We build packing-shed machines for flower and vegetable growers. Our customers still label buckets and tall crates by hand, and want a mobile side labeller with its own low belt conveyor that they can wheel from shed to shed.

1. Products are 220 to 310 mm wide and up to 250 mm long, with up to 30 kg on the belt at once. They are labelled on one side while moving, and that side may be out by 5 mm either way.
2. The belt runs at 20 m/min. Labels must feed at up to 30 m/min.
3. The label's lower edge must be adjustable by hand, without tools, from 180 to 450 mm above the belt, and stay where it is set. Labels must sit within 2 degrees of upright.
4. Label rolls have a 76 mm core, measure up to 300 mm across and weigh up to 5 kg. Webs are 30 to 80 mm wide. Used backing must be collected.
5. The belt's top may be no higher than 520 mm, and the conveyor no longer than 1.1 m.
6. Everything must pass a 1.0 m doorway without tools, pushed by one person, and weigh no more than 140 kg in all.
7. Supply is 230 V single phase, about 300 W. The sheds have no compressed air.
8. Fingers must be kept out of running belts and rollers (EN 619 for the conveyor). An emergency stop must be within reach wherever someone loads, watches or unloads, and nothing may restart without a deliberate reset.
9. The sheds are damp and dusty, at 5 to 35 °C. The machine is wiped down, not hosed.
10. We need 40 a year. The maker is a general machine builder with machining, sheet-metal and welding shops, and has outside suppliers for castings, mouldings, extrusions, plastics, gears, springs, electronics and finishing.

The designer's answer:

## What the doorway decides

Labelling head and conveyor, set up for work, cover about 1.7 by 1.2 m. Neither side passes a 1.0 m door. So there are two units, each on four castors, joined only by two leads that unplug by hand. The conveyor is 883 mm wide over the stop buttons on its two sides. The stand is about 865 mm across with its control arm swung back.

The stand's two base beams reach under the conveyor's near edge, one on each side of its near infeed leg. At full reach the centre of gravity lies (20·100 + 8·170 + 18·550 + 5·366 + 6·320)/68 = 250 mm from the column (estimated kg times mm, with 11 kg of column and clamps at 0). The front castors stand at least 455 mm out.

## Main choices

| Question | Taken | Alternative | Why it loses |
|---|---|---|---|
| Applying the label | Sprung foam roller | Air blast or air-driven pad | The sheds have no compressed air |
| Height setting | Handwheel and screw | Sliding clamp | Slackened, it leaves about 31 kg, 300 N, in the user's hands |
| Belt drive | Motor inside the drum | Gearmotor on the shaft end | It stands about 200 mm out at the side and needs its own guard |
| Backing rewind | Slipping clutch on the web motor | Second motor | Needs its own driver and speed control |

## Pressing on a wall that is 5 mm out

Products run along the far guide. A 32 mm foam roller on a 168 mm arm stands 6 mm in their path and can give way by 12 mm, so it follows 6 mm either way. Its spring pulls with 33 N at a 25 mm lever, and the product pushes straight across the belt, at a lever of 112 mm: 33·25/112 = 7 N at the foam.

The cross slide's 150 mm of travel suits widths of 195 to 345 mm. The 560 mm belt leaves room for wider crates, for which the stand is rolled back. With its bracket fully forward, the trigger sensor looks across 146 to 152 mm past the tail drum's axis, depending on the width set, so more than half of a 250 mm product is on the belt when its label starts.

## Holding the head square

Head and full roll weigh about 23 kg, 226 N, and hang some 170 mm to one side of the cross rods. That is 38 Nm of twist, or 480 N sideways on each of two rods 80 mm apart. At full reach 429 mm of rod is free:

- 25 mm rods: 480·429³/(12·210,000·19,175) = 0.8 mm each, a tilt of 1.1 degrees.
- 20 mm rods: 2.4 times as much, 2.7 degrees, which fails the 2 degree limit.

The lift uses a Tr16 x 4 screw between two 20 mm rods. Its thread slope, 4/(π·14) = 0.09, is below the usual friction of 0.15, so it holds by itself. Clamping levers take up the play. With bush drag I allow 450 N: 450·7·(0.09 + 0.15) = 0.76 Nm, or 18 N at the handle. The price is 68 turns over the range asked for.

## One motor for web and backing

An 86 mm stepper drives a 45 mm knurled roller through a 1:1 toothed belt. At 212 rpm that feeds 212·0.141 = 30 m/min. A rubber roller presses the backing against it with about 56 N. This nip needs a hinged guard with a safety switch in the stop circuit, so that it opens for threading but never runs open.

A second 1:1 belt turns the 50 mm rewind mandrel, which would wind 11% too fast even when empty, so it slips between friction discs. The stainless clutch spring gives about 46 N: 2·46·0.3·0.0127 = 0.35 Nm. A web pull of 30 N adds 30·0.0225 = 0.7 Nm. The motor is rated at 2.2 Nm, which leaves 1.15 Nm for starting each label.

On the unwind side, a sprung dancer arm holds a cord brake tight and releases it when the web pulls. The gap sensor's beam lies 20 mm above the web's lower edge, inside the narrowest web.

## The belt and its ends

Thirty kilograms and the upper belt run need (300 + 18)·0.3 = 95 N, or 5.4 Nm at the drum. The drum motor gives 15 Nm.

The belt is 1,988 mm long on a path of 2·820 + π·113 = 1,995 mm, a stretch of 0.35%. For a two-ply belt of 8 N/mm at 1%, that is 1.6 kN in each run. It bends the 20 mm tail shaft by about half a degree at each bearing, so those bearings are self-aligning. Both drums are crowned to centre the belt.

Folded guards wrap the drums from below, and a pan closes the underside. Beside the belt the bed runs to within 5 mm of the drum motor. At full take-up the tail drum has moved 15 mm out, and a fixed end there would leave √(40² + 53.5²) − 54.5 = 12 mm. So the bed's tail ends are separate strips, slotted to follow the drum at 5 mm whenever the belt is tensioned. The slot that opens behind each strip is 7.5 mm wide and stays 45 mm from the drum; ISO 13857 asks for 20 mm.

## Pieces

At 40 a year nothing repays a mould or die, so shapes start from bar, tube, plate and sheet.

| Family | Material | Process | What it asks of the shape |
|---|---|---|---|
| Conveyor frames, legs, base | S235 | Sawn tube, laser-cut cheeks, welded, painted | Square ends, drilled holes |
| Column | 6063-T6 | Stock slotted profile, sawn | Blocks clamp round it |
| Slide blocks, head arm, bridge | 6061-T6 | Milled | Seats reachable in one set-up |
| Head and reel plates | 6061-T6 | Laser-cut, then milled | Bores finished after cutting |
| Bed, tail strips and guides | DC01 | Laser-cut, folded | Constant thickness |
| Guards, covers, control box | 5052-H32 | Laser-cut, folded | Constant thickness; open corners, except on the control box |
| Shafts and posts | 11SMnPb30 | Turned or bright bar, ground | Steps falling toward the ends |
| Slide rods | Hardened shaft steel | Cut, ground, tapped | Plain cylinders, with end flats on the cross rods |
| Peel plate, sensor brackets | Stainless 304 | Laser-cut; brackets folded, peel edge ground | Flat blanks |
| Core hub, wipe core | Acetal | Turned | Round |
| Springs | Spring steel; stainless for the clutch | Coiled | Hooks, on all but the clutch's, fit necked pins |

Motors, belts, pulleys, screws with nuts, bearings, castors, sensors, power supplies and the safety relay are bought.

## Stops and cables

Latching stops are on the control box, the conveyor's starter and the far frame. Each opens a two-channel safety relay, which cuts the stepper's supply and holds the starter off until reset is pressed. Without the far one, neither the infeed nor the far side would have a stop in reach. Its button lies √(413² + 335²) = 532 mm from the middle of the infeed's end and √(83² + 635²) = 640 mm from the far outfeed corner, near enough to serve both in plan. But it sits only 400 mm above the floor, and the starter's 440 mm. ISO 13850 recommends at least 600 mm, so both buttons must be raised. The drum motor's thermal cut-out has two cores of its own and lies in the starter's holding circuit: the starter drops out with it, and the start button must be pressed again. In line with the winding alone, it would let the belt start by itself on cooling. One main cable loops from the box to the head, with slack for both slides. Motor and sensors plug into the belt cover from outside, so it comes off with its terminals.

## Assembly and service

1. Weld the base, bolt in the column, then build the lift upward from its lower block.
2. Build the head's two plates on the bench and screw them to the slide.
3. Add rollers, nose, covers and control box.
4. Join the conveyor frames over tail drum and cross tubes, then slide in the drum motor from the end.
5. Lace and tension the belt, set the tail strips and the brake cord, and test earth, stops and reset.

For service, the drum motor slides out once guard, belt and end plugs are off, its lead is disconnected and its clamping screws are slack. The web nip latches open for threading.

## Check against the brief

| Need | Verdict |
|---|---|
| Widths 220–310 mm, 5 mm either way | Met: 195–345 mm, 6 mm |
| Length 250 mm | Met: at least 146 mm on the belt when seen |
| 30 kg at 20 m/min | Met: 5.4 of 15 Nm, at 0.33 m/s |
| Labels at 30 m/min | Met when steady; starts to be tested |
| Label edge 180–450 mm | Met: 158–507 mm |
| Within 2 degrees | Not shown: 1.1 at full reach from the cross rods alone. Bush play, the lift's give and an uneven floor under the two units must be added before release, then tested |
| Rolls; webs 30–80 mm | Met: 75.5 mm hub, 300 mm discs that close to 25 mm, room for 90 mm between collars |
| Backing collected | Met: rewound to 210 mm, which takes a full roll's backing of up to (210² − 50²)/(300² − 76²) = 49% of the web's thickness |
| Belt height, conveyor length | Met: 465 mm; 985 mm at full take-up |
| Doorway | Met: 865 and 883 mm, no tools; at 5% rolling drag the 68 kg stand takes 33 N to push |
| 140 kg | To be weighed: estimated at 108 kg, possibly nearer 124 |
| 300 W | Not shown: outputs total 150 + 25 + 120 = 295 W before losses, so full output draws over 300 W. The draw at working load has to be worked out; if that is over too, the drives must shrink or the buyer be asked for more |
| Fingers | Belts met: 5 mm beside the drums at any take-up; missed at the web nip, which has no guard |
| Stops in reach | Met in plan: 532 mm from the infeed's middle, √(470² + 205²) = 513 mm from the outfeed's, at most 640 mm along the far side; missed in height: the conveyor's two sit at 400 and 440 mm, not 600 mm |
| Deliberate reset | Met: reset button after an emergency stop, start button after the drum motor's thermal cut-out, both after a power cut |
| Damp and dust | Missed at the control box, which has vents, open corners and gaps round its keys; all must be closed, and its heat worked out for 35 °C. To be tested elsewhere: bare slide rods need oil |

Other trade-offs: slide and arm lie under the head, so low trays can't be labelled. The nip spring's hooks carry 16·114·12/(π·2³) = 870 MPa, before any curvature factor, while the nip is latched open. The wire's grade and permissible stress must be settled before release, and the spring made stouter if they fall short; until then it shouldn't be stored that way.

## Caught fingers, low stops and a damp box

The model below has neither the web nip's guard nor a closed control box, and the conveyor's two stops sit too low. Still to be worked out are how the guard clears the nip's lever and lets the backing in and out, and how the closed box sheds its heat at 35 °C. All three hold up its release, and so do the open sums above for tilt, power draw and the nip spring: no labeller goes to a shed before all are settled.

design.py (build123d, millimetres) builds the pieces and their assembly, and ends with product, the parts list, where each made piece names the folder of its shop programs. Its other words: bodies: what moves as one, the first standing still; joins: how the copies of a body hold; joints: a tree, each at 0 in the pose drawn; after: joints that move first; holds_by: the pair that keeps a setting, or hand, or load; loose: taken away before the rest moves; stops: copies that meet at the end of a range; couples: gears, screws, belts and cables; springs: their two ends; cables: drawn only; order: each copy with the way it comes from, and how far; show: about six seconds of the product at work; comes_out: pulls right out; carries: the load of its use; yearly: how many are made in a year; spec: the ratings, loads, sizes and flows of such a product; drives: what moves each axis; tools: tool points with their payload; unit: two parts of one bought reducer or screw. Part 1 of 6:

FILE: design.py
"""Mobile wipe-on side labeller on a castor stand, beside its low belt conveyor."""

import math

from build123d import *


def polar(length, angle, start=(0, 0)):
    """The place that lies so far from start, in that direction."""
    return start[0] + length * math.cos(math.radians(angle)), start[1] + length * math.sin(math.radians(angle))


# ---- Threads, clearances and shop habits ----
PITCH = {3: 0.5, 4: 0.7, 5: 0.8, 6: 1, 8: 1.25, 10: 1.5, 12: 1.75}
CLEAR = {3: 3.4, 4: 4.5, 5: 5.5, 6: 6.6, 8: 9, 10: 11, 12: 13.5}  # ISO 273, medium
COUNTERBORE = {4: 8, 5: 10, 6: 11, 8: 15}
CLINCH_HOLE, STANDOFF_HOLE = 5.4, 4.2  # for M4 clinch nuts and M3 clinch standoffs
LEAD = 0.5  # lead-in chamfer of bores and shaft ends
EDGE_BREAK = 0.3  # chamfer of the cut edges that a hand meets
PRESS, POST_PRESS = 0.02, 0.03  # interference of a 6 mm pin, and of a ground post
BEARING_GRIP, BUSH_GRIP, PLUG_GRIP = 0.01, 0.04, 0.04  # interference of a ball bearing (N7, m5), a wrapped bush and a plastic plug
END_FLOAT = 0.3  # axial play of a shaft between two seated bearings
RIVET_NUT = (9, 14.5, 6.5)  # M6, reduced head: hole, length, thread
RUN = 0.04  # play of a rod in its bushes
BEARING = {6800: (10, 19, 5), 6000: (10, 26, 8), 6201: (12, 32, 10), 6002: (15, 32, 9), 2204: (20, 47, 18)}  # bore, outside, width; the 2204 is self-aligning
CIRCLIP = {8: (7.6, 0.8, 3.2, 1.5), 10: (9.6, 1, 3.3, 1.8), 12: (11.5, 1, 3.3, 1.8), 15: (14.3, 1, 3.6, 2.2)}  # DIN 471: groove, thickness, lug, back
PIN_D, CROSS_PIN_D = 6, 4  # stop pins, dowels and spring pins; slotted cross pins
PIN_NECK, PIN_NECK_D, PIN_NECK_W, PIN_SEAT = 2.5, 3.8, 2.2, 9  # DIN 1469 pins: from the top to the neck for the spring's hook; depth in an arm
SHORT_PIN, LONG_PIN = 20, 32

# ---- Conveyor: x across the belt, y along it ----
FRAME_W, FRAME_H, FRAME_L, FRAME_R = 40, 120, 960, 5
FRAME_WALL = 2.5
FRAME_X, FRAME_TOP = 310, 460
FRAME_IN, FRAME_OUT, FRAME_Z = FRAME_X - FRAME_W / 2, FRAME_X + FRAME_W / 2, FRAME_TOP - FRAME_H / 2
FRAME_BOTTOM = FRAME_TOP - FRAME_H
PLUG_HEAD, PLUG_DEEP = 5, 12
BED_T, BED_L, BED_LIP, BED_RELIEF = 1.5, 712, 22, 4
FILLER_X, FILLER_Y = 282, 385  # beside the belt the bed runs on to within 5 of each drum, and shuts the upper nips (EN 619)
STRIP_X, STRIP_Y, BED_CUT = 284, (-465, -326), (283.5, -320)  # at the tail, slotted strips take over from the bed; the slot that opens behind them stays under 8 wide (ISO 13857)
RIB, RIB_WALL, RIB_L, RIB_Y = 25, 2, 560, 120
BELT_W, BELT_T = 560, 3
DRUM_D, DRUM_L, DRUM_Y = 110, 570, 410
BED_TOP = FRAME_TOP + BED_T
DRUM_Z = BED_TOP - DRUM_D / 2
DRUM_WALL, HUB_L, HUB_WEB, HUB_BOSS_D, HUB_SHOULDER_D = 2.5, 22, 8, 60, 41
CROWN, CROWN_L = 0.5, 140  # both drums fall so much over this length at each end, which centres the belt
AXLE_D, AXLE_L, AXLE_FLATS = 20, 636, 14
MOUNT, MOUNT_SCREWS, MOUNT_PLAY, MOUNT_RELIEF = (50, 70, 25), (30, 50), 0.1, 3.2  # each motor bracket bears 25 of the flats' 28
AXLE_PASS, AXLE_FLOAT, MOUNT_SET_SCREW_L = 18, 0.5, 25  # the frames are slotted to their ends, so that the motor slides out with its lead
ELBOW_D, ELBOW_L = 12, 8  # outlet of the drum motor's lead, on the shaft's end
TAKE_IN, TAKE_UP = 6, 15  # travel of the tail drum: in, to lace the belt, and out, to tension it again
TAKE_UP_SCREW_L = 80
LEG, LEG_WALL, LEG_R, LEG_Y, NUT_PLATE_T = 40, 2, 4, 330, 12
LEG_SLEEVE, WELD_CHAMFER = (13, 22), 2  # carries the brace bolt's pull across the leg
BRACE_Z = 318  # cross tubes between the legs
TIE_T, TIE_H, TIE_LAP, TIE_AT, TIE_BOLTS = 2, 70, 70, (-342, 177), (44, 48)  # a low tie between the infeed legs, in two halves that lap in the middle
GUIDE_T, GUIDE_H, GUIDE_X = 2, 68, 287
GUIDE_LONG, GUIDE_SHORT = (-480, 480), (-200, 460)
GUIDE_BOLT_X, GUIDE_BOLTS = 314, (-400, -175, 190, -450)  # the two at the tail also clamp the tail strips
EYE_Y, EYE_Z = GUIDE_BOLTS[1], 575  # light barrier that counts the labelled products out
EYE_D, EYE_L, EYE_OUT, EYE_NUT = 18, 56, 7, (24, 4)  # M18 x 1 sensor barrel
BRACKET_T, BRACKET_W, BRACKET_H, BRACKET_X = 4, 40, 140, 296
REFLECTOR_W, REFLECTOR_H, REFLECTOR_T, REFLECTOR_HOLES = 20, 60, 7, 48
GUARD_T, GUARD_Y, GUARD_TOP, GUARD_LIP = 1.5, 485, 388, 15
GUARD_FLOOR_Y, GUARD_PLAY, GUARD_EAR_X, GUARD_EAR_Y = 318, 2, 324, (360, 472)  # the floor reaches over the cross tube, and hangs under the frames by two ears
GUARD_SCREWS_Y, PAN_SCREWS_Y, PAN_LIP = (380, 440), (-270, 0, 270), 15
STARTER, STARTER_Y, STARTER_Z, STARTER_LUGS = (110, 90, 140), 280, 410, 110
FRAME_EARTH = (365, 370)  # y and z of the conveyor's earth screw
STOP_UP = 30  # latching stop on the starter's lid
FAR_STOP, FAR_STOP_Y, FAR_STOP_Z, FAR_STOP_LUGS = (53, 68, 68), -150, 400, 86  # near enough to the infeed and all along the far side, but it must still be raised to 600 above the floor
LEAD_CLIP_D, LEAD_CLIP_W, LEAD_CLIP_T, LEAD_CLIP_BEND, LEAD_CLIP_HOLE = 10, 15, 1, 1.5, 6.4  # DIN 3016 P-clip for the two leads to the head
LEAD_CLIP_REACH, LEAD_CLIP_END, LEAD_CLIP_LEGS = 14.5, 22, 2.2  # from its bore to its screw and to its legs' end; height of both legs
LINING_T, LINING_W, LINING_LIP, LINING_RUN, LINING_ARC = 1.8, 17.4, (2, 0.8), 5.6, 284  # the clip's rubber
LEAD_CLIP_AT = (-FRAME_X, -GUARD_SCREWS_Y[1])  # it shares the tail guard's last screw
FAR_CLIPS_AT = [(s * FRAME_X, PAN_SCREWS_Y[1]) for s in (-1, 1)]  # two more, on the pan's middle screws, carry the far stop's lead across
EYE_LEAD_D, STOP_LEAD_D = 5, 6

# ---- Castors: wheel, tread, height, trail, head, hub, stem ----
STAND_CASTOR = (75, 25, 100, 30, 44, 29, 10)
LEG_CASTOR = (100, 32, 128, 36, 62, 36, 12)
CASTOR_CUP, CASTOR_SHEET, CASTOR_KING, CASTOR_AXLE, CASTOR_STEM_L = 5, 2.5, 12, 8, 25
STAND_CASTOR_TURNS, LEG_CASTOR_TURNS = (315, 330, 170, 190), (350, 235, 250, 235)
LEG_Z = LEG_CASTOR[2] + NUT_PLATE_T
LEG_L = FRAME_BOTTOM - LEG_Z

# ---- Stand: its origin lies on the floor under the column ----
STAND_AT, STAND_TURN = (-790, -140), -4
BEAM_W, BEAM_H, BEAM_WALL, BEAM_R, BEAM_L = 100, 60, 2.5, 6, 780
BEAM_X, BEAM_YS, CASTOR_SPAN, SOCKET_HOLE = 135, (-320, 230), 700, 22
BASE_TOP = STAND_CASTOR[2] + BEAM_H
SPINE_L, SPINE_Y = BEAM_YS[1] - BEAM_YS[0] - BEAM_W, sum(BEAM_YS) / 2
CHEEK_T, CHEEK_H, CHEEK_LAP, CHEEK_END, CHEEK_BOLT_Z = 4, 220, 35, 8, (60, 180)
COLUMN, COLUMN_L, COLUMN_R, COLUMN_WALL, COLUMN_CAP = 100, 1300, 4, 2.5, 4
SLOT_GRID, SLOT_W, SLOT_LIP, SLOT_DEEP, SLOT_ROOM, SLOT_FLOOR = 50, 10, 4.5, 13.5, 20, 11  # profile slot 10
CLAMP_W, CLAMP_H, CLAMP_T, CLAMP_STEP, CLAMP_PLAY, TIE_Y = 136, 40, 16, 4, 0.6, 58

# ---- Lift and cross slide ----
SCREW_D, SCREW_LEAD, JOURNAL_D, JOURNAL_END = 16, 4, 10, 10  # Tr16 x 4: the journals lie under its 11.5 root
NUT_D, NUT_L, NUT_FLANGE, NUT_FLANGE_T, NUT_FLATS, NUT_HOLES, NUT_SINK = 25, 24, 48, 10, 30, 37, 5.5
BEARING_RELIEF_D = 21  # behind a 6000, so that only its outer ring bears
LIFT_X, LIFT_ROD_D, LIFT_ROD_Y, LIFT_SEAT = 125, 20, 38, 25
LIFT_LOW, LIFT_HIGH = 460, 940  # inner faces of the two blocks
BLOCK_NOSE, BLOCK_CHAMFER = 30, 30
LIFT_BUSH, CROSS_BUSH = (20, 23, 25), (25, 28, 25)
CARRIAGE_W, CARRIAGE_H, CARRIAGE_BACK, CARRIAGE_KEY = 54, 120, 58, 3
CARRIAGE_SCREWS = (36, 38)
CROSS_Y, CROSS_Z, CROSS_ROD_D, CROSS_ROD_Z, CROSS_SEAT = -97, 550, 25, 40, 17
ROD_FLAT, ROD_FLAT_L, ROD_SCREW_IN = 12, 14, 9  # a set screw on a flat keeps each end of a cross rod from turning
CROSS_ENDS, CROSS_BLOCK_L, CROSS_W, END_T = (-136, 484), 120, 50, 30
CARRIAGE_Z = CROSS_Z - CARRIAGE_H / 2
CARRIAGE_FRONT = CROSS_Y + CROSS_W / 2 - CARRIAGE_KEY
LIFT_RANGE = [LIFT_LOW + NUT_FLANGE_T - CARRIAGE_Z, LIFT_HIGH - CARRIAGE_Z - CARRIAGE_H]
CROSS_RANGE = [-20, 130]
COLLAR_D, COLLAR_L = 40, 16  # DIN 705
ARM_REACH, ARM_TIP_H = 188, 36
LIFT_WHEEL_SIZE, CROSS_WHEEL_SIZE = (100, 16, 16), (125, 19, 18)  # outside, rim, handle; the lift's wheel and handle pass the column by a finger's 25 mm (ISO 13854)
WHEEL_HUB, WHEEL_HUB_L, WHEEL_PIN_D, WHEEL_PIN_Z, WHEEL_GAP, HANDLE_L = 30, 28, 3, 10, 2, 66
LIFT_WHEEL_TURN, CROSS_WHEEL_TURN = 215, 90
LOCK_STUD = 16

# ---- Control arm and box: the box's origin lies in the middle of its lower front edge ----
SWIVEL_Z, SWIVEL_OUT, SWIVEL_BLOCK_T = 1250, 28, 50
SWIVEL_SCREW, SWIVEL_RING, SWIVEL_POCKET = (12, 30, 10, 16, 18, 8), (12.1, 18, 1.2), (26, 21.5)  # ISO 7379 12 x 30, DIN 988 ring, and their counterbore
DISC_SPRING, DISC_SPRINGS = (12.2, 25, 1.5), 4  # DIN 2093 A 25, 2.05 high when free; pressed to 1.8 they give 1.7 kN, and the arm turns at about 8 Nm
CONTROL_ARM_L, CONTROL_ARM_W, CONTROL_ARM_T, CONTROL_ARM_TURN = 400, 50, 20, 221
COLUMN_CORNER = (COLUMN / 2 - COLUMN_R, SWIVEL_OUT + COLUMN_R)  # middle of the rounded corner that stops the arm, from its pivot
ARM_OVER = math.degrees(math.atan2(*COLUMN_CORNER[::-1]) - math.asin((CONTROL_ARM_W / 2 + COLUMN_R) / math.hypot(*COLUMN_CORNER)))
ARM_RANGE = [round(180 - ARM_OVER - CONTROL_ARM_TURN, 1), round(360 + ARM_OVER - CONTROL_ARM_TURN, 1)]
BOX_W, BOX_H, BOX_T, BOX_OUT, BOX_SET = 305, 145, 2, 350, 40
BOX_D, BOX_BROW, BOX_FLANGE, BOX_PLAY = 190, 3, 24, 0.3
BOX_SCREWS = (125, -25)
HOOD_SCREWS_Y, HOOD_SCREW_Z = (30, 160), 14
PANEL_W, PANEL_Z, FOIL_T, WINDOW_W, WINDOW_Z = 300, (32, 142.5), 0.5, 260, 46
PANEL_SCREWS = [(x, z) for x in (-139, 139) for z in (42, 133)]
LCD_AT, LCD_VIEW, LCD_BOARD, LCD_HOLES, LCD_BEZEL, LCD_STANDOFF = (-38, 120), (99, 24), (122, 44), (115, 37), (109, 32, 7.6), 10
KEYS = [(-68, 90), (-32, 90), (4, 90), (-68, 73), (-68, 56), (-32, 56), (4, 56)]
KEY_CAP, KEY_PLAY = (14, 10), 0.6
KEY_PEGS, KEY_PEG_D = 9, 2  # locating holes of the 12 mm switches
ROCKER_AT, ROCKER_CUT, ROCKER_DEEP, ROCKER_TABS = (105, 76), (22, 28.5), 17, (11, 10)
BOARD, BOARD_AT, BOARD_T, BOARD_STANDOFF = (186, 62), (-7, 75), 1.6, 18
BOARD_HOLES = [(-92, 73), (-50, 72), (-14, 73), (22, 73), (80, 53), (80, 100)]
SUPPLY_PLUG, RELAY_PLUG, FIELD_PLUG, DRIVER_PLUG, DISPLAY_PLUG = (-89, 56), (30, 50), (58, 50), (60, 100), (-40, 102)
MOTOR_SUPPLY, MOTOR_SUPPLY_AT, MOTOR_SUPPLY_HOLES = (159, 97, 30), (-62, 130), (117, 77)
LOGIC_SUPPLY, LOGIC_SUPPLY_AT, LOGIC_SUPPLY_HOLES = (78, 51, 28), (-100, 100), 55
DRIVER, DRIVER_AT, DRIVER_HOLES = (118, 76, 34), (82, 96), 108
FAN, FAN_T, FAN_AT, FAN_HOLES = 60, 15, (-19, 100), 50
INLET_AT, INLET_CUT, INLET_HOLES, INLET_DEEP = (100, 30), (27.5, 32), 40, 28  # IEC C14
RELAY, RELAY_AT, RELAY_HOLES = (100, 22.5, 92), (-10, 69.5), 110
BOX_STOP_AT, RESET_AT, BUTTON_HOLE = (135, 95), (82, 95), 22.3  # y and z on the hood's left side; IEC 60947-5-1 hole
BUTTON_D, BUTTON_BEZEL, BUTTON_STEM, BUTTON_DEEP, BUTTON_NUT = 22, (29.5, 11), 13, 47, (29, 6)
STRIP_AT, STRIP_POLES, STRIP_PITCH, EARTH_AT = (125, 108), 6, 8, (100, 140)
PANEL_EARTH_AT, HOOD_EARTH_AT = (105, 120), (110, 110)
GLAND_AT, GLAND_D, GLAND_H, CABLE_D = (70, 90), 20, 27, 12  # M20 x 1.5
VENTS_AT, VENT_SLOT, VENT_PITCH = (-98, 44), (44, 4), 8
LUG_T, STRIP_W, STRIP_H = 3, 17, 13  # mounting lugs of the bought units; terminal strips

# ---- Head: its origin lies on the head plate, in the motor's axis; angles count from +x ----
HEAD_AT = (380, -343, 615)
PLATE_T, PLATE_X, PLATE_Y, PLATE_R = 12, (-90, 190), (-59, 98), 8
REEL_PLATE = [(134, 210), (-240, 210), (-272, 60), (-272, -24), (-228, -24), (-105, 53), (134, 53)]
ARM_SCREWS_Y = (115, 155, 195)
PLATE_SCREWS, PLATE_DOWELS = [(-58, 76), (-5, 70), (55, 64), (119, 86)], [(-32, 86), (72, 88)]
WEB_Z, DECK_Z = 27, 132  # lower edge of the web; underside of bridge and nose cap
MOTOR_D, MOTOR_L, MOTOR_CAP, MOTOR_FLANGE, MOTOR_FLANGE_T = 85, 90, 12, 86, 9
MOTOR_HOLES, MOTOR_PILOT, MOTOR_PILOT_H, MOTOR_PASS = 69.6, 73, 2, 30  # NEMA 34
WIRE_HOLE, MOTOR_LEAD_ANGLE = 8, 160
T5, PULLEY_TEETH, PULLEY_BORE, PULLEY_FLAT, PULLEY_HUB, PULLEY_L, PULLEY_FACE, T5_W = 5, 30, 12, 5, 8, 21, 11, 10
PULLEY_HUB_D, PULLEY_FLANGE_D, PULLEY_GROOVE, T5_TOOTH, T5_BACK = 34, 51, (3.4, 1.8, 1.95), (2.65, 1.8, 1.2), 0.5
PULLEY_R = PULLEY_TEETH * T5 / (2 * math.pi)
UPPER_PULLEY_Z, LOWER_PULLEY_Z = -36, -58
T5_Z = PULLEY_HUB + (PULLEY_L - PULLEY_HUB) / 2
DRIVE_C, DRIVE_ANGLE, REWIND_C, REWIND_ANGLE, REWIND_ARM_W = 120, 6, 175, 222, 70
DRIVE_AT, REWIND_AT = polar(DRIVE_C, DRIVE_ANGLE), polar(REWIND_C, REWIND_ANGLE)
BELT_EXTRA, TENSIONER_ALONG = T5, 50  # each timing belt is a tooth longer than its centres ask, and an idler so far from the motor presses its back in
THROW, ECCENTRIC_D, ECCENTRIC_FLATS, ECCENTRIC_FLATS_L = 2, 18, 14, 4  # half a turn of an eccentric takes up 2.3 mm of belt
TENSIONER_R = BEARING[6201][1] / 2 + T5_BACK


def belt_run(centres, offset):
    """With its idler so far off the line of centres: the angles at which the belt leaves the far pulley and meets the motor's, and its length."""
    both, near, far = PULLEY_R + TENSIONER_R, math.hypot(TENSIONER_ALONG, offset), math.hypot(centres - TENSIONER_ALONG, offset)
    leave = math.atan2(offset, TENSIONER_ALONG - centres) - math.acos(both / far)
    meet = math.atan2(offset, TENSIONER_ALONG) + math.acos(both / near)
    length = centres + PULLEY_TEETH * T5 + both * (leave - meet) + math.sqrt(near ** 2 - both ** 2) + math.sqrt(far ** 2 - both ** 2)
    return math.degrees(leave), math.degrees(meet), length


def tensioner_offset(centres):
    """Where the idler draws the belt taut."""
    tight, slack = 0, PULLEY_R + TENSIONER_R
    while slack - tight > 1e-7:
        middle = (tight + slack) / 2
        tight, slack = (middle, slack) if belt_run(centres, middle)[2] > 2 * centres + PULLEY_TEETH * T5 + BELT_EXTRA else (tight, middle)
    return slack


BELTS = [(DRIVE_C, DRIVE_ANGLE, 1, LOWER_PULLEY_Z + T5_Z), (REWIND_C, REWIND_ANGLE, -1, UPPER_PULLEY_Z + T5_Z)]  # centres, direction, the idler's side, level
TENSIONERS_AT = [polar(side * tensioner_offset(centres), angle + 90, polar(TENSIONER_ALONG, angle)) for centres, angle, side, _ in BELTS]
TENSIONER_SCREWS_AT = [polar(THROW, angle, p) for p, (_, angle, _, _) in zip(TENSIONERS_AT, BELTS)]
ROLLER_D, ROLLER_L, ROLLER_Z, ROLLER_BORE, ROLLER_FLAT, ROLLER_SCREW_IN = 45, 110, 19, 18, 8, 11
SHAFT_RELIEF_D = 26  # behind a 6002
NIP_SQUEEZE, NIP_CORE_D, NIP_L, NIP_ARM_L, NIP_TAIL, NIP_ARM_W, NIP_ARM_T, NIP_OPEN = 0.2, 35, 95, 50, 30, 20, 12, 12
NIP_AT = polar(ROLLER_D - NIP_SQUEEZE, 205, DRIVE_AT)
NIP_ANGLE = 260
NIP_PIVOT = polar(NIP_ARM_L, NIP_ANGLE - 180, NIP_AT)
NIP_SHAFT_D, NIP_BUSH, BUSH_FLANGE_T, HUB_D = 12, (12, 14, 9, 20), 1, 24
NIP_POST_L, NIP_ANCHOR = 118, (28, 82)
NIP_POST_UP = 35  # the post goes on up into the lever's short arm, so that the roller is borne at both ends
NIP_STOP = polar((NIP_ARM_W + PIN_D) / 2, NIP_ANGLE - NIP_OPEN - 90, polar(30, NIP_ANGLE - NIP_OPEN, NIP_PIVOT))
LEVER_L, LEVER_W, LEVER_T, LEVER_ANGLE = 108, 16, 10, 195  # latched open, it passes a 305 roll by 7
CRANK_ANGLE = NIP_ANGLE - LEVER_ANGLE  # the lever's cross pin lies midway between its two arms
LEVER_Z = DECK_Z + PLATE_T + BUSH_FLANGE_T + 0.2
LATCH_R, LATCH_PIN, LATCH_HOLE, LATCH_TRAVEL = 38, 4, 4.5, 4  # an index plunger in the lever drops into the bridge and keeps the nip open
LATCH_D, LATCH_PITCH, LATCH_THREAD_L, LATCH_HEX, LATCH_KNOB, LATCH_NUT = 8, 1, 15, (10, 5), (18, 17), (13, 4)
LATCH_DROP = round(LATCH_TRAVEL - (LEVER_Z - DECK_Z - PLATE_T), 1)
LATCH_RANGE = [-LATCH_DROP, round(LATCH_TRAVEL - LATCH_DROP, 1)]
UPRIGHT, UPRIGHT_SCREWS = (32, 16), 18
BRIDGE_UPRIGHT, BRIDGE_UPRIGHT_AT, BRIDGE_SCREWS, BRIDGE_DOWELS, BRIDGE_DOWEL = (45, 16), (131, 55), 14, 34, (5, 16)
BRIDGE = [(97, -10), (141, -10), (161, 57), (141, 70), (104, 70), (40, 60), (40, 26), (72, 26)]
IDLER_D, IDLER_BORE, IDLER_L, POST_D, POST_END = 25, 17, 120, 10, 3
POST_L = DECK_Z + PLATE_T - 1
WEB_COLLAR, WEB_W = (25.1, 35, 8), 90  # collars on the idlers carry and guide the web's edges, and are set here for this width
# The web leaves the roll's near side and goes round the dancer, the first reel idler, the head idler, the second reel idler and the guide roller,
# through the gap sensor, under the brush and round the peel edge. The liner comes back round the belt side of the return roller, passes in front of the drive roller,
# through the nip, behind the nip roller and round the liner guide to the mandrel. Roll, drive roller and mandrel all turn clockwise from above.
HEAD_IDLER, REEL_IDLERS = (-70, -1), [(-250, 14), (34, 113)]  # they lead the web past the rewind disc, and between the motor and a full roll
LINER_GUIDE_AT = (52, -36)  # keeps the liner off the motor
HOUSING_D, HOUSING_FLANGE, HOUSING_FLANGE_T, HOUSING_H, HOUSING_PCD = 42, 62, 8, 16, 52
REEL_AT, REEL_D, REEL_T, REEL_GAP, SPINDLE_D, SPINDLE_FLAT, SPINDLE_BORE = (-144, 151), 300, 3, 146, 25, 11.5, 25.2
CORE_D, CORE_L, REEL_PCD, REEL_LOCK_D, REEL_LOCK_L, REEL_TURN = 75.5, 23, 38, 50, 16, 130  # for a 76 mm (3 inch) label core
GRIP_D, GRIP_L, GRIP_BALL, GRIP_OUT, GRIP_Z, GRIP_PRESS = 10, 13.5, 8, 2.5, 10, 0.1  # three ball plungers in the hub press 1.7 mm back inside a core
GRIP_ANGLES, GRIP_SUNK, LOCK_PCD_TURN = (0, 120, 240), 0.4, 30
BRAKE_D, BRAKE_GROOVE, BRAKE_GROOVE_Z, BRAKE_SCREW_Z, CORD_D, JOURNAL_FLAT = 70, (5, 3), 6, 14, 4, 6.5
THUMB_L = 16  # the reel lock's screw
BRAKE_Z = HOUSING_H - PLATE_T
BRAKE_H = WEB_Z - REEL_T - BRAKE_Z
DANCER_AT, DANCER_L, DANCER_ANGLE, DANCER_SWING = (-175, 98), 141, 174, 30
DANCER_RESERVE = 8  # the spring rests on the brake cord: the arm stands so many degrees off its buffer
DANCER_W, DANCER_TAIL, DANCER_SPRING_AT, DANCER_ANCHOR, CORD_ANCHOR, BUFFER_D = 22, 26, 45, (-218, 200), (-190, 135), 15
BUFFERS = [polar((DANCER_W + BUFFER_D) / 2, a + side, polar(72, a, DANCER_AT)) for a, side in ((DANCER_ANGLE - DANCER_RESERVE, -90), (DANCER_ANGLE + DANCER_SWING, 90))]
CORD_Z, CORD_POST_D, CORD_NECK, CORD_POST_TOP = BRAKE_Z + BRAKE_GROOVE_Z, 12, (7, 4.4), 5  # the cord's eyes lie in these necks, level with the drum's groove
CORD_ANGLE, CORD_TAKE_UP = 243, (-4, 12)  # the anchor slides in a slot, in line with the cord
SWING_PLATE, SWING_T = 10, 9.7  # dancer arm and wipe arm are faced, to leave 0.3 of end play on their screws
SWING_BUSH, SWING_SCREW = (8, 10, 5.5, 15), (8, 12, 6, 11, 13, 5.5)  # ISO 7379 8 x 12: shoulder and its length, thread and its length, head and its height
REWIND_D, REWIND_T, REWIND_WINDOW, REWIND_SPOKE, MANDREL_D, MANDREL_L = 210, 4, (38, 80), 24, 50, 140
MANDREL_BUSH, MANDREL_PCD, CLUTCH_FLAT = (12, 14, 15), 34, 5.2
LINER_PIN_D, LINER_PIN_R, LINER_LEG_R, LINER_LEG_IN, LINER_HANDLE, LINER_BEND, LINER_SET = 3, 25, 22, 25, 12, 6, 2  # a hairpin, bent 2 degrees tighter than it sits
LINER_LEG_ANGLE = math.degrees(math.acos((LINER_PIN_R ** 2 + LINER_LEG_R ** 2 - (2 * LINER_BEND) ** 2) / (2 * LINER_PIN_R * LINER_LEG_R)))
LINER_LEG_AT = polar(LINER_LEG_R, LINER_LEG_ANGLE)
LINER_PIN_PLAY, LINER_GROOVE_W, LINER_TIP_HOLE, THRUST_D = 0.1, 4, 4, 58  # the long leg stands on the lower friction disc
CLUTCH_D, CLUTCH_T, CLUTCH_SPRING_L, CLUTCH_NUT_H = 38, 3, 25, 23
CLUTCH_TOP = WEB_Z + MANDREL_L + 2 * CLUTCH_T
COVER_X = (-75, PLATE_X[1])
COVER_T, COVER_BACK, COVER_DROP, COVER_GAP, COVER_NOTCH, COVER_GLAND = 1.5, 49, 50, 0.5, (-12, -16, 22), (-45, -44)
COVER_POSTS, COVER_STRIP_AT, COVER_POLES = [(-62, 25), (27, -32), (175, -45), (175, 35)], (70, -45), 16
COVER_LEADS, SOCKET_D, SOCKET_TAIL, LEAD_PLUG_L = [(150, -42), (160, -18)], 16, 15, 46  # M12 sockets in M16 x 1.5
MOTOR_SOCKET_AT, SENSOR_SOCKETS_AT = (3, -47), [(12, -34), (-16, -34)]  # y and z: the head's own leads plug in from outside, so that the tray comes off
CLIPS, CLIP_BORE, CLIP_REACH, CLIP_W, CLIP_T = [((-60, -20), 0), ((-24, -33), 270)], 14, 14, 10, 1.2  # they keep the cores on the tray's floor, off pulleys and belts
CLIP_THICK_LEADS, CLIP_THIN_LEADS = 7, (3.2, 9.6)  # how far apart the two 6 mm and the four 3 mm leads lie in a clip
SHIELD_DROP, SHIELD_L, SHIELD_SHORT, SHIELD_POSTS = 25, 120, 104, (48, 85)  # guard under the rewind belt

# ---- Nose: u along it toward the peel edge, v away from the belt ----
NOSE_AT, NOSE_ANGLE, NOSE_U, NOSE_V, NOSE_CAP_T = (210, 63), 57, (-30, 135), (-22, 62), 10
RETURN_ROLLER, GUIDE_ROLLER, NOSE_UPRIGHT_AT = (0, -6), (-5, 45), (116, 11)
PEEL_ANGLE = -14  # the peel edge ends just ahead of the wipe roller, and the label runs straight on along the roller's product side
PEEL_L, PEEL_H, PEEL_T, PEEL_Z, PEEL_LAND, PEEL_BEVEL, PEEL_SCREWS_Z = 168, 108, 4, 23, 1, 20, (45, 110)
FACE_U, FACE_T, FACE_H, FACE_HOLE, FACE_HOLE_AT, FACE_SCREWS = (24, 118), 1.5, 148, 22, (82, 52), [(42, -11), (100, -11)]
FORK, FORK_AT, FORK_SLOT, FORK_HOLES, FORK_WIRE_AT = (16, 24, 52), (50, 29.5), 3, 14, (26, 29.5)
FORK_DEEP, FORK_BEAM = 40, 5  # slot and beam, from the fork's tips: the beam lies 20 over the web's lower edge, within the narrowest label
TRIGGER_AT, TRIGGER_ANGLE, TRIGGER_T, TRIGGER_W = (100, -2), -STAND_TURN, 3, 30  # a strip under the nose's end runs along the belt
TRIGGER_REACH, TRIGGER_Z = 125, 13  # the sensor that starts a label stands behind the peel plate, and looks across the belt just under the peel edge
TRIGGER_SCREWS, TRIGGER_SLIDE, TRIGGER_TAIL = 20, 30, 10  # on its slot it slides upstream
BRUSH_AT, BRUSH_BACK, BRUSH_H, BRUSH_ANGLE = (106, 46), 10, 125, 45
# Products run along the long guide, and the cross slide sets the foam 6 into their path. At the end of its 12 mm stroke the foam still stands 4 proud of the peel edge.
WIPE_AT, WIPE_L, WIPE_ANGLE, WIPE_SWING, WIPE_W, WIPE_TAIL = (120, 30), 168, -11, 6, 16, 26
WIPE_SPRING_AT, WIPE_ANCHOR = 26, (127, -13)
WIPE_STOPS = [polar((WIPE_W + PIN_D) / 2, a + side, polar(-22, a, WIPE_AT)) for a, side in ((WIPE_ANGLE, 90), (WIPE_ANGLE + WIPE_SWING, -90))]
WIPE_Z = DECK_Z + NOSE_CAP_T + BUSH_FLANGE_T
FOAM_D, FOAM_L, FOAM_Z, WIPE_CORE_D, WIPE_AXLE_D = 32, 105, 30, 14, 8
WIPE_CORE_Z, WIPE_CORE_BORE, FOAM_BORE = FOAM_Z - 2, WIPE_AXLE_D + 0.2, WIPE_CORE_D - 1  # the foam is stretched over its core

# ---- Springs: wire, outside, coils, free length (with hooks: to the middle of their wire) ----
DANCER_SPRING = (1.8, 16, 30, 84)  # 24 to 52 N
NIP_SPRING = (2, 14, 16, 58)  # 77 N shut, 114 N latched open
WIPE_SPRING = (1.6, 12, 12, 41)  # 33 to 46 N
CLUTCH_SPRING = (2, 22, 5, 38)

UP = (Align.CENTER, Align.CENTER, Align.MIN)
DOWN = (Align.CENTER, Align.CENTER, Align.MAX)
PX, NX, PY, NY, PZ, NZ = (1, 0, 0), (-1, 0, 0), (0, 1, 0), (0, -1, 0), (0, 0, 1), (0, 0, -1)
SIDES = (-1, 1)


# ================= Features =================
def facing(point, way, x=None):
    """A place on a face, with z pointing out of it."""
    return Location(Plane(origin=point, x_dir=x, z_dir=way))


def at(point, z=0, turn=0):
    return Location((point[0], point[1], z), (0, 0, turn))


def nose(point):
    """A place on the nose, in the head's coordinates."""
    return polar(point[1], NOSE_ANGLE + 90, polar(point[0], NOSE_ANGLE, NOSE_AT))


def pair(point, span, angle=0):
    return [polar(s * span / 2, angle, point) for s in SIDES]


def grid(point, along, across):
    return [(point[0] + i * along / 2, point[1] + j * across / 2) for i in SIDES for j in SIDES]


def ring_of_three(pcd, point=(0, 0), turn=0):
    return [polar(pcd / 2, turn + a, point) for a in (60, 180, 300)]


def disc(d, z0, z1, mode=Mode.ADD):
    with Locations((0, 0, (z0 + z1) / 2)):
        Cylinder(d / 2, abs(z1 - z0), mode=mode)


def block(x, y, z, mode=Mode.ADD):
    with Locations((sum(x) / 2, sum(y) / 2, sum(z) / 2)):
        Box(abs(x[1] - x[0]), abs(y[1] - y[0]), abs(z[1] - z[0]), mode=mode)


def rim(piece, d, z):
    """The round edge of that diameter at that height."""
    return [e for e in piece.edges().filter_by(GeomType.CIRCLE) if abs(e.radius - d / 2) < 0.001 and abs(e.arc_center.Z - z) < 0.001]


def tapped(m, depth):
    """A blind thread, with the tap drill's run-out under it."""
    Hole(m / 2, depth)
    Hole(round(m - PITCH[m], 1) / 2, depth + 3 * PITCH[m])


def counterbored(m, depth=None):
    CounterBoreHole(CLEAR[m] / 2, COUNTERBORE[m] / 2, m + 0.5, depth)


def countersunk(m):
    CounterSinkHole(CLEAR[m] / 2, 1.12 * m, counter_sink_angle=90)


def seat(d, depth=None):
    """A fitting bore with its lead-in."""
    CounterSinkHole(d / 2, d / 2 + LEAD, depth, 90)


def blind_seat(d, depth):
    """A reamed hole for a dowel, with the drill's run-out under it."""
    seat(d, depth)
    Hole(round(d - 0.2, 1) / 2, depth + 1.5)


def bearing_seat(number):
    _, outside, width = BEARING[number]
    seat(outside - BEARING_GRIP, width)


def circlip_groove(d, z, way):
    """The groove whose loaded flank lies at z."""
    groove, thick = CIRCLIP[d][:2]
    with BuildSketch(Plane.XY.offset(z)) as ring:
        Circle(d)
        Circle(groove / 2, mode=Mode.SUBTRACT)
    extrude(ring.sketch, way * (thick + 0.1), mode=Mode.SUBTRACT)


def flat(r, z0, z1):
    """A flat on the +x side of a shaft, r from its axis."""
    block((r, 3 * r), (-2 * r, 2 * r), (z0, z1), Mode.SUBTRACT)


def flange(a, b, height, t):
    """Folds a flange square to a sheet that lies from z = 0 to t, inside radius t. The bend starts on the line a to b and goes out
    to its right. height is the outside size: up from the underside or, if negative, down from the top."""
    along = Vector(b[0] - a[0], b[1] - a[1], 0)
    way = math.copysign(1, height)
    out = along.normalized().cross(Vector(PZ))
    with BuildSketch(Plane(origin=(*a, t / 2 + way * 1.5 * t), x_dir=out, z_dir=out.cross(Vector(0, 0, way)))) as section:
        Circle(2 * t)
        Circle(t, mode=Mode.SUBTRACT)
        Rectangle(2 * t, 2 * t, align=(Align.MIN, Align.MAX), mode=Mode.INTERSECT)
        with Locations((t, 0)):
            Rectangle(t, abs(height) - 2 * t, align=(Align.MIN, Align.MIN))
    extrude(section.sketch, along.length, along.normalized())


def box_section(plane, w, h, wall, r):
    with BuildSketch(plane) as section:
        RectangleRounded(w, h, r)
        RectangleRounded(w - 2 * wall, h - 2 * wall, r - wall, mode=Mode.SUBTRACT)
    return section.sketch


def crowned_drum(bore):
    """Along z from its middle: a cylinder with a slight taper at each end."""
    r, end = DRUM_D / 2, DRUM_L / 2
    with BuildPart() as drum:
        with BuildSketch(Plane.XZ):
            Polygon((bore / 2, -end), (r - CROWN, -end), (r, CROWN_L - end), (r, end - CROWN_L), (r - CROWN, end), (bore / 2, end), align=None)
        revolve()
    return drum.part


def sleeve(bore, outside, length):
    with BuildPart() as tube:
        disc(outside, 0, length)
        Hole(bore / 2)
    return tube.part


def swing_arm(length, tail, width):
    """Outline of an arm along x, with a hub round its pivot."""
    with BuildSketch() as outline:
        with Locations(((length - tail) / 2, 0)):
            SlotCenterToCenter(length + tail, width)
        if width < HUB_D - 2:
            Circle(HUB_D / 2)
            fillet([v for v in outline.vertices() if abs(v.X) < HUB_D / 2 and abs(abs(v.Y) - width / 2) < 0.01], 6)
    return outline.sketch


# ================= Conveyor =================
AXLE_PASS_Y = DRUM_Y - (AXLE_PASS - AXLE_FLATS)
MOUNT_X = FRAME_IN + FRAME_WALL + MOUNT[2] / 2
UNDER_NUTS_Y = [*[e * y for e in SIDES for y in GUARD_SCREWS_Y], *PAN_SCREWS_Y]


def side_frame(side):
    """side: 1 on the far side of the belt, -1 next to the stand."""
    inner, drum_z = -side * FRAME_W / 2, DRUM_Z - FRAME_Z
    with BuildPart() as frame:
        extrude(box_section(Plane.XZ, FRAME_W, FRAME_H, FRAME_WALL, FRAME_R), FRAME_L / 2, both=True)
        with BuildSketch(Plane.YZ.offset(inner)):  # the tail shaft's flats slide in the closed slot; the motor's shaft passes clear through the open one
            with Locations((-DRUM_Y + (TAKE_IN - TAKE_UP) / 2, drum_z)):
                RectangleRounded(AXLE_D + TAKE_IN + TAKE_UP, AXLE_FLATS + 0.4, 3.2)
            with Locations((FRAME_L / 2, drum_z)):
                SlotCenterToCenter(FRAME_L - 2 * AXLE_PASS_Y, AXLE_PASS)
            with Locations(*grid((DRUM_Y, drum_z), *MOUNT_SCREWS)):
                Circle(CLEAR[6] / 2)
        extrude(amount=side * FRAME_WALL, mode=Mode.SUBTRACT)
        with Locations(*[facing((0, y, -FRAME_H / 2), NZ) for y in UNDER_NUTS_Y]):
            seat(RIVET_NUT[0], FRAME_WALL + 1)
        with Locations(facing((side * (MOUNT_X - FRAME_X), DRUM_Y, -FRAME_H / 2), NZ)):
            Hole(CLEAR[8] / 2, FRAME_WALL + 1)  # the motor bracket's set screw and its key go in here
        with Locations(*[(side * (GUIDE_BOLT_X - FRAME_X), y, FRAME_H / 2) for y in GUIDE_BOLTS]):
            seat(RIVET_NUT[0], FRAME_WALL + 1)
        if side < 0:  # starter, earth screw and motor lead
            with Locations(*[facing((-inner, y, z - FRAME_Z), NX) for y, z in (*pair((STARTER_Y, STARTER_Z), STARTER_LUGS), FRAME_EARTH)]):
                seat(RIVET_NUT[0], FRAME_WALL + 1)
            with Locations(facing((-inner, STARTER_Y, drum_z), NX)):
                Hole(GLAND_D / 2, FRAME_WALL + 1)
        else:  # far stop
            with Locations(*[facing((-inner, y, FAR_STOP_Z - FRAME_Z), PX) for y, _ in pair((FAR_STOP_Y, 0), FAR_STOP_LUGS)]):
                seat(RIVET_NUT[0], FRAME_WALL + 1)
    return frame.part


def make_far_frame():
    return side_frame(1)


def make_near_frame():
    return side_frame(-1)


def make_leg():
    with BuildPart() as leg:
        extrude(box_section(Plane.XY, LEG, LEG, LEG_WALL, LEG_R), LEG_L)
        with Locations(facing((-LEG / 2, 0, BRACE_Z - LEG_Z), NX)):
            Hole(CLEAR[12] / 2)
            Hole(LEG_SLEEVE[1] / 2, LEG_WALL + 1)  # the sleeve goes in from the inner side
    return leg.part


def make_leg_sleeve():
    """It backs the leg's outer wall; its chamfer is welded full and dressed flush with the inner one."""
    with BuildPart() as tube:
        disc(LEG_SLEEVE[1], 0, LEG - LEG_WALL)
        chamfer(rim(tube, LEG_SLEEVE[1], 0), WELD_CHAMFER)
        Hole(LEG_SLEEVE[0] / 2)
    return tube.part


def make_nut_plate():
    """Closes a leg or a cross tube, and takes the M12 castor stem or bolt."""
    with BuildPart() as plate:
        with BuildSketch():
            RectangleRounded(LEG, LEG, LEG_R)
        extrude(amount=NUT_PLATE_T)
        Hole(12 / 2)
    return plate.part


def make_cross_tube():
    with BuildPart() as tube:
        extrude(box_section(Plane.YZ, LEG, LEG, LEG_WALL, LEG_R), FRAME_IN - NUT_PLATE_T, both=True)
    return tube.part


def make_leg_tie():
    """Welded to a leg's inner face; its origin lies in the middle of the lap."""
    with BuildPart() as tie:
        block((-TIE_LAP / 2, FRAME_IN), (-TIE_H / 2, TIE_H / 2), (0, TIE_T))
        fillet(tie.edges().filter_by(Axis.Z).group_by(Axis.X)[0], 5)
        with GridLocations(*TIE_BOLTS, 2, 2):
            Hole(CLEAR[6] / 2)
    return tie.part


def make_slider_bed():
    """Its side strips lie on the frames; a lip at each end leads the belt on."""
    lip = FILLER_X - BED_RELIEF
    with BuildPart() as bed:
        with BuildSketch():
            Rectangle(2 * FRAME_OUT, BED_L)
            with Locations((-FRAME_X, 0), (FRAME_X, 0)):
                Rectangle(FRAME_W, FRAME_L)
            with Locations(*pair((0, 0), FILLER_X + FRAME_OUT)):
                RectangleRounded(FRAME_OUT - FILLER_X, 2 * FILLER_Y, BED_RELIEF)
            with Locations(*pair((0, BED_L / 2), FILLER_X + lip)):
                SlotOverall(4 * BED_RELIEF, BED_RELIEF, rotation=90, mode=Mode.SUBTRACT)
            for edge, end in (BED_CUT, (lip, 2 * BED_RELIEF - BED_L / 2)):  # room for the tail strips, and beside the tail's bend
                with Locations(*pair((0, end), edge + FRAME_OUT)):
                    Rectangle(FRAME_OUT - edge, FRAME_L, align=(Align.CENTER, Align.MAX), mode=Mode.SUBTRACT)
        extrude(amount=BED_T)
        for s in SIDES:
            flange((s * lip, s * BED_L / 2), (-s * lip, s * BED_L / 2), -BED_LIP, BED_T)
        with Locations(*[(s * GUIDE_BOLT_X, y) for s in SIDES for y in GUIDE_BOLTS if y > BED_CUT[1]]):
            Hole(CLEAR[6] / 2)
    return bed.part


def make_tail_strip():
    """Carries the bed on beside the belt; on its slots it follows the tail drum, with the same gap. Turned over, it fits the near frame."""
    (end, start), lap = STRIP_Y, -BED_L / 2
    with BuildPart() as strip:
        with BuildSketch() as outline:
            Polygon((FRAME_IN, end), (FRAME_OUT, end), (FRAME_OUT, start), (STRIP_X, start), (STRIP_X, lap), (FILLER_X, lap),
                    (FILLER_X, -FILLER_Y), (FRAME_IN, -FILLER_Y), align=None)
            fillet(outline.vertices().group_by(Axis.X)[0], BED_T)
            with Locations(*[(GUIDE_BOLT_X, y + (TAKE_UP - TAKE_IN) / 2) for y in GUIDE_BOLTS if y < start]):
                SlotCenterToCenter(TAKE_IN + TAKE_UP, CLEAR[6], rotation=90, mode=Mode.SUBTRACT)
        extrude(amount=BED_T)
    return strip.part


def make_bed_rib():
    with BuildPart() as rib:
        extrude(box_section(Plane.YZ, RIB, RIB, RIB_WALL, 2 * RIB_WALL), RIB_L / 2, both=True)
    return rib.part


def guide(side, ends):
    """An angle whose origin lies under its row of bolts."""
    bend, edge = side * (GUIDE_X + 2 * GUIDE_T - GUIDE_BOLT_X), side * (FRAME_OUT - GUIDE_BOLT_X)
    with BuildPart() as angle:
        block((bend, edge), ends, (0, GUIDE_T))
        flange(*[(bend, y) for y in ends[::-side]], GUIDE_H, GUIDE_T)
        fillet(angle.faces().sort_by(Axis.Z)[-1].edges().filter_by(Axis.X), 3)
        with Locations(*[(0, y) for y in GUIDE_BOLTS if ends[0] < y < ends[1]]):
            Hole(CLEAR[6] / 2)
    return angle.part


def make_long_guide():
    return guide(1, GUIDE_LONG)


def make_short_guide():
    return guide(-1, GUIDE_SHORT)


def make_end_guard():
    """Wraps a drum from below, as far as the cross tube; on its slots it follows the tail drum, with the same 5 mm gap.
    Its face lies in the xy plane, with y up from the frames' underside."""
    t, half, high, face = GUARD_T, FRAME_IN - GUARD_PLAY, GUARD_TOP - FRAME_BOTTOM - 2 * GUARD_T, GUARD_Y - GUARD_T
    with BuildPart() as guard:
        block((-half, half), (t, high), (0, t))
        flange((half, high), (-half, high), -GUARD_LIP, t)
        flange((-half, t), (half, t), GUARD_FLOOR_Y - GUARD_Y, t)
        with BuildSketch(Plane.XZ):
            with Locations((0, sum(GUARD_EAR_Y) / 2 - face)):
                RectangleRounded(2 * GUARD_EAR_X, GUARD_EAR_Y[1] - GUARD_EAR_Y[0], 5)
            with Locations(*[(s * FRAME_X, y + (TAKE_IN - TAKE_UP) / 2 - face) for s in SIDES for y in GUARD_SCREWS_Y]):
                SlotCenterToCenter(TAKE_IN + TAKE_UP, CLEAR[6], rotation=90, mode=Mode.SUBTRACT)
        extrude(amount=t)
    return guard.part


def make_under_pan():
    """Shuts the underside between the cross tubes, so that no finger reaches the return run."""
    t, end = GUARD_T, LEG_Y - LEG / 2 - GUARD_PLAY - 2 * GUARD_T
    with BuildPart() as pan:
        block((-GUARD_EAR_X, GUARD_EAR_X), (-end, end), (0, t))
        for s in SIDES:
            flange((s * GUARD_EAR_X, s * end), (-s * GUARD_EAR_X, s * end), -PAN_LIP, t)
        with Locations(*[(s * FRAME_X, y) for s in SIDES for y in PAN_SCREWS_Y]):
            Hole(CLEAR[6] / 2)
    return pan.part


def make_motor_bracket():
    """A fork inside the frame. The belt draws the motor's shaft onto its floor, and a set screw clamps the flats against the upper jaw. The mouth opens toward +x."""
    long, high, thick = MOUNT
    jaw, corner = (AXLE_FLATS + MOUNT_PLAY) / 2, math.sqrt(AXLE_D ** 2 - AXLE_FLATS ** 2) / 2
    with BuildPart() as bracket:
        Box(long, high, thick)
        with BuildSketch():  # the mouth's floor has the shaft's radius, between two reliefs for the cutter
            Circle(AXLE_D / 2)
            Rectangle(long, 2 * jaw, mode=Mode.INTERSECT)
            with Locations((-corner, 0)):
                Rectangle(long, 2 * jaw, align=(Align.MIN, Align.CENTER))
            with Locations(*pair((-corner, 0), 2 * (jaw - MOUNT_RELIEF), 90)):
                Circle(MOUNT_RELIEF)
        extrude(amount=thick, both=True, mode=Mode.SUBTRACT)
        chamfer(bracket.edges().filter_by(Axis.Z).group_by(Axis.X)[-1].sort_by(Axis.Y)[1:3], 2 * LEAD)
        with GridLocations(*MOUNT_SCREWS, 2, 2):
            Hole(6 / 2)  # M6, right through: the one piece fits both frames
        with Locations(facing((0, -high / 2, 0), NY)):
            Hole(8 / 2, high / 2)  # M8
    return bracket.part


def make_eye_bracket():
    """Carries the product sensor on one side of the belt, and the reflector on the other."""
    bend, high = BRACKET_X + 2 * BRACKET_T - GUIDE_BOLT_X, EYE_Z - BED_TOP - GUIDE_T
    with BuildPart() as bracket:
        block((bend, FRAME_OUT - GUIDE_BOLT_X), (-BRACKET_W / 2, BRACKET_W / 2), (0, BRACKET_T))
        flange((bend, BRACKET_W / 2), (bend, -BRACKET_W / 2), BRACKET_H, BRACKET_T)
        fillet(bracket.faces().sort_by(Axis.Z)[-1].edges().filter_by(Axis.X), 4)
        Hole(CLEAR[6] / 2)
        with Locations(facing((0, 0, high), PX)):
            Hole(EYE_D / 2 + 0.2)
        with Locations(*[facing((0, 0, high + s * REFLECTOR_HOLES / 2), PX) for s in SIDES]):
            Hole(CLEAR[3] / 2)
    return bracket.part


def make_tail_tube():
    return crowned_drum(DRUM_D - 2 * DRUM_WALL)


def make_tail_hub():
    """Welded into the tail tube; the seat opens toward +z. The belt bows the shaft by half a degree at each bearing, and a sealed 2204 allows 1.5."""
    d = DRUM_D - 2 * DRUM_WALL - 0.2
    with BuildPart() as hub:
        disc(d, -HUB_WEB, 0)
        disc(HUB_BOSS_D, -HUB_L, 0)
        chamfer(rim(hub, d, 0) + rim(hub, d, -HUB_WEB) + rim(hub, HUB_BOSS_D, -HUB_L), 2 * LEAD)
        bearing_seat(2204)
        Hole(HUB_SHOULDER_D / 2)
    return hub.part


def drum_shaft():
    """Along z, with two flats on each end."""
    disc(AXLE_D, -AXLE_L / 2, AXLE_L / 2)
    for s in SIDES:
        for side in SIDES:
            block((side * AXLE_FLATS / 2, side * AXLE_D), (-AXLE_D, AXLE_D), (s * FRAME_IN, s * AXLE_L), Mode.SUBTRACT)


def make_tail_shaft():
    with BuildPart() as shaft:
        drum_shaft()
        with Locations(*[facing((0, 0, s * FRAME_X), PY) for s in SIDES]):
            Hole(8 / 2)  # M8, for the take-up screws
    return shaft.part


def make_drum_spacer():
    return sleeve(AXLE_D + 1, AXLE_D + 6, FRAME_IN - DRUM_L / 2 - 0.2)


def make_take_up_block():
    """Closes the frame's end and bears the head of the take-up screw. x is across the frame, y up."""
    with BuildPart() as cap:
        with BuildSketch():
            RectangleRounded(FRAME_W, FRAME_H, FRAME_R)
        extrude(amount=PLUG_HEAD)
        with BuildSketch():
            RectangleRounded(FRAME_W - 2 * FRAME_WALL - 0.6, FRAME_H - 2 * FRAME_WALL - 0.6, FRAME_R)
        extrude(amount=-PLUG_DEEP)
        with Locations((0, DRUM_Z - FRAME_Z, PLUG_HEAD)):
            counterbored(8)
    return cap.part


# ================= Stand =================
def make_base_beam():
    with BuildPart() as beam:
        extrude(box_section(Plane.YZ, BEAM_W, BEAM_H, BEAM_WALL, BEAM_R), BEAM_L / 2, both=True)
        with Locations(*[(s * CASTOR_SPAN / 2, 0, BEAM_H / 2) for s in SIDES]):
            Hole(CLEAR[10] / 2)
            Hole(SOCKET_HOLE / 2, BEAM_WALL + 1)  # the castor's nut and its socket go in here
    return beam.part


def make_base_spine():
    with BuildPart() as spine:
        extrude(box_section(Plane.XZ, BEAM_W, BEAM_H, BEAM_WALL, BEAM_R), SPINE_L / 2, both=True)
    return spine.part

def make_foot_cheek():
    """Welded to the spine's side; x runs along the spine from the column, y up from the base's top."""
    front, back = SPINE_Y - SPINE_L / 2 + CHEEK_END, SPINE_Y + SPINE_L / 2 - CHEEK_END
    with BuildPart() as cheek:
        with BuildSketch() as outline:
            Polygon((front, -CHEEK_LAP), (back, -CHEEK_LAP), (back, 0), (COLUMN / 2, CHEEK_H), (-COLUMN / 2, CHEEK_H), (front, 0), align=None)
            fillet(outline.vertices(), 5)
        extrude(amount=CHEEK_T)
        with Locations(*[(s * SLOT_GRID / 2, z) for s in SIDES for z in CHEEK_BOLT_Z]):
            Hole(CLEAR[8] / 2)
    return cheek.part


def make_column():
    face, lip, floor, wall = COLUMN / 2, COLUMN / 2 - SLOT_LIP, COLUMN / 2 - SLOT_DEEP, COLUMN_WALL
    half = [(face + 1, SLOT_W / 2), (lip, SLOT_W / 2), (lip, SLOT_ROOM / 2), (floor + (SLOT_ROOM - SLOT_FLOOR) / 2, SLOT_ROOM / 2), (floor, SLOT_FLOOR / 2)]
    corner = (SLOT_GRID + SLOT_ROOM) / 2 + wall
    with BuildPart() as column:
        with BuildSketch():
            RectangleRounded(COLUMN, COLUMN, COLUMN_R)
            RectangleRounded(2 * (floor - wall), 2 * (floor - wall), 6, mode=Mode.SUBTRACT)  # chambers
            with PolarLocations(0, 4):
                with Locations((0, -SLOT_GRID / 2), (0, SLOT_GRID / 2)):
                    Polygon(*half, *[(x, -y) for x, y in half[::-1]], align=None, mode=Mode.SUBTRACT)
                with Locations(((floor + face - wall) / 2, 0)):
                    RectangleRounded(face - wall - floor, SLOT_GRID - SLOT_ROOM - 2 * wall, 1.5, mode=Mode.SUBTRACT)
                with Locations(((corner + face - wall) / 2,) * 2):
                    RectangleRounded(face - wall - corner, face - wall - corner, 1.5, mode=Mode.SUBTRACT)
        extrude(amount=COLUMN_L)
    return column.part


def saddle(x, depth):
    """A bar whose step takes the column's face at x; it is depth thick beyond that face."""
    block((x - CLAMP_STEP, x + depth), (-CLAMP_W / 2, CLAMP_W / 2), (0, CLAMP_H))
    block((x - CLAMP_STEP, x), (-(COLUMN + CLAMP_PLAY) / 2, (COLUMN + CLAMP_PLAY) / 2), (0, CLAMP_H), Mode.SUBTRACT)


def tie_threads(x):
    with Locations(*[facing((x - CLAMP_STEP, s * TIE_Y, CLAMP_H / 2), NX) for s in SIDES]):
        tapped(8, 20)


def make_clamp_bar():
    with BuildPart() as bar:
        saddle(0, CLAMP_T)
        with Locations(*[facing((CLAMP_T, s * TIE_Y, CLAMP_H / 2), PX) for s in SIDES]):
            counterbored(8)
    return bar.part


def make_swivel_block():
    with BuildPart() as swivel:
        saddle(0, SWIVEL_BLOCK_T)
        tie_threads(0)
        with Locations(facing((SWIVEL_OUT, 0, 0), NZ)):
            CounterBoreHole(SWIVEL_SCREW[0] / 2, SWIVEL_POCKET[0] / 2, SWIVEL_POCKET[1])
    return swivel.part


def make_lift_block():
    """One at each end of the lift; rods and spindle come in at z = 0."""
    column = COLUMN / 2 - LIFT_X
    with BuildPart() as end:
        saddle(column, BLOCK_NOSE - column)
        chamfer(end.edges().filter_by(Axis.Z).group_by(Axis.X)[-1], BLOCK_CHAMFER)
        tie_threads(column)
        with Locations(facing((0, 0, 0), NZ)):
            bearing_seat(6000)
            Hole(BEARING_RELIEF_D / 2)
        for s in SIDES:
            with Locations(facing((0, s * LIFT_ROD_Y, 0), NZ)):
                seat(LIFT_ROD_D, LIFT_SEAT)
            with Locations((0, s * LIFT_ROD_Y, CLAMP_H)):
                counterbored(8)
    return end.part


def guide_rod(d, length, flats=False):
    with BuildPart() as rod:
        disc(d - RUN, 0, length)
        chamfer(rod.edges().filter_by(GeomType.CIRCLE), 2 * LEAD)
        with Locations((0, 0, length), facing((0, 0, 0), NZ)):
            tapped(8, 17)
        if flats:
            flat(ROD_FLAT, 0, ROD_FLAT_L)
            flat(ROD_FLAT, length - ROD_FLAT_L, length)
    return rod.part


def make_lift_rod():
    return guide_rod(LIFT_ROD_D, LIFT_HIGH - LIFT_LOW + 2 * LIFT_SEAT)


def make_cross_rod():
    return guide_rod(CROSS_ROD_D, CROSS_ENDS[1] - CROSS_ENDS[0] + 2 * CROSS_SEAT, flats=True)


def make_lift_carriage():
    with BuildPart() as carriage:
        block((-CARRIAGE_W / 2, CARRIAGE_W / 2), (CARRIAGE_FRONT, CARRIAGE_BACK), (0, CARRIAGE_H))
        with Locations(*[facing((0, s * LIFT_ROD_Y, z), way) for s in SIDES for z, way in ((0, NZ), (CARRIAGE_H, PZ))]):
            seat(LIFT_BUSH[1])
        with Locations(facing((0, 0, 0), NZ)):
            seat(NUT_D)
        with Locations(*[facing((x, y, 0), NZ) for x, y in pair((0, 0), NUT_HOLES)]):
            tapped(5, 14)
        with Locations(*[facing((x, CARRIAGE_FRONT, z), NY) for x, z in grid((0, CARRIAGE_H / 2), *CARRIAGE_SCREWS)]):
            tapped(6, 17)
        with Locations(facing((0, CARRIAGE_BACK, CARRIAGE_H / 2), PY)):
            Hole(6 / 2, CARRIAGE_BACK - LIFT_ROD_Y)  # for the clamping lever
    return carriage.part


def make_cross_block():
    end, side = CROSS_BLOCK_L / 2, CROSS_W / 2
    with BuildPart() as cross:
        Box(CROSS_BLOCK_L, CROSS_W, CARRIAGE_H)
        block((-CARRIAGE_W / 2 - 0.05, CARRIAGE_W / 2 + 0.05), (side - CARRIAGE_KEY, side), (-CARRIAGE_H, CARRIAGE_H), Mode.SUBTRACT)
        with Locations(*[facing((e * end, 0, s * CROSS_ROD_Z), (e, 0, 0)) for s in SIDES for e in SIDES]):
            seat(CROSS_BUSH[1])
        with Locations(facing((end, 0, 0), PX)):
            seat(NUT_D)
        with Locations(*[facing((end, s * NUT_HOLES / 2, 0), PX) for s in SIDES]):
            tapped(5, 14)
        with Locations(*[facing((x, -side, z), NY) for x, z in grid((0, 0), *CARRIAGE_SCREWS)]):
            counterbored(6)
        with Locations(facing((0, -side, -CROSS_ROD_Z), NY)):
            Hole(6 / 2, side)  # for the clamping lever
    return cross.part


def cross_seats(rear):
    """Seats for the cross rods and the spindle's bearing, open toward -x. rear: the side, in y, of the rods' set screws."""
    with Locations(facing((0, 0, 0), NX)):
        bearing_seat(6000)
        Hole(BEARING_RELIEF_D / 2)
    for s in SIDES:
        with Locations(facing((0, 0, s * CROSS_ROD_Z), NX)):
            seat(CROSS_ROD_D, CROSS_SEAT)
        with Locations(facing((END_T, 0, s * CROSS_ROD_Z), PX)):
            counterbored(8)
        with Locations(facing((ROD_SCREW_IN, rear * CROSS_W / 2, s * CROSS_ROD_Z), (0, rear, 0))):
            Hole(8 / 2, CROSS_W / 2)  # M8
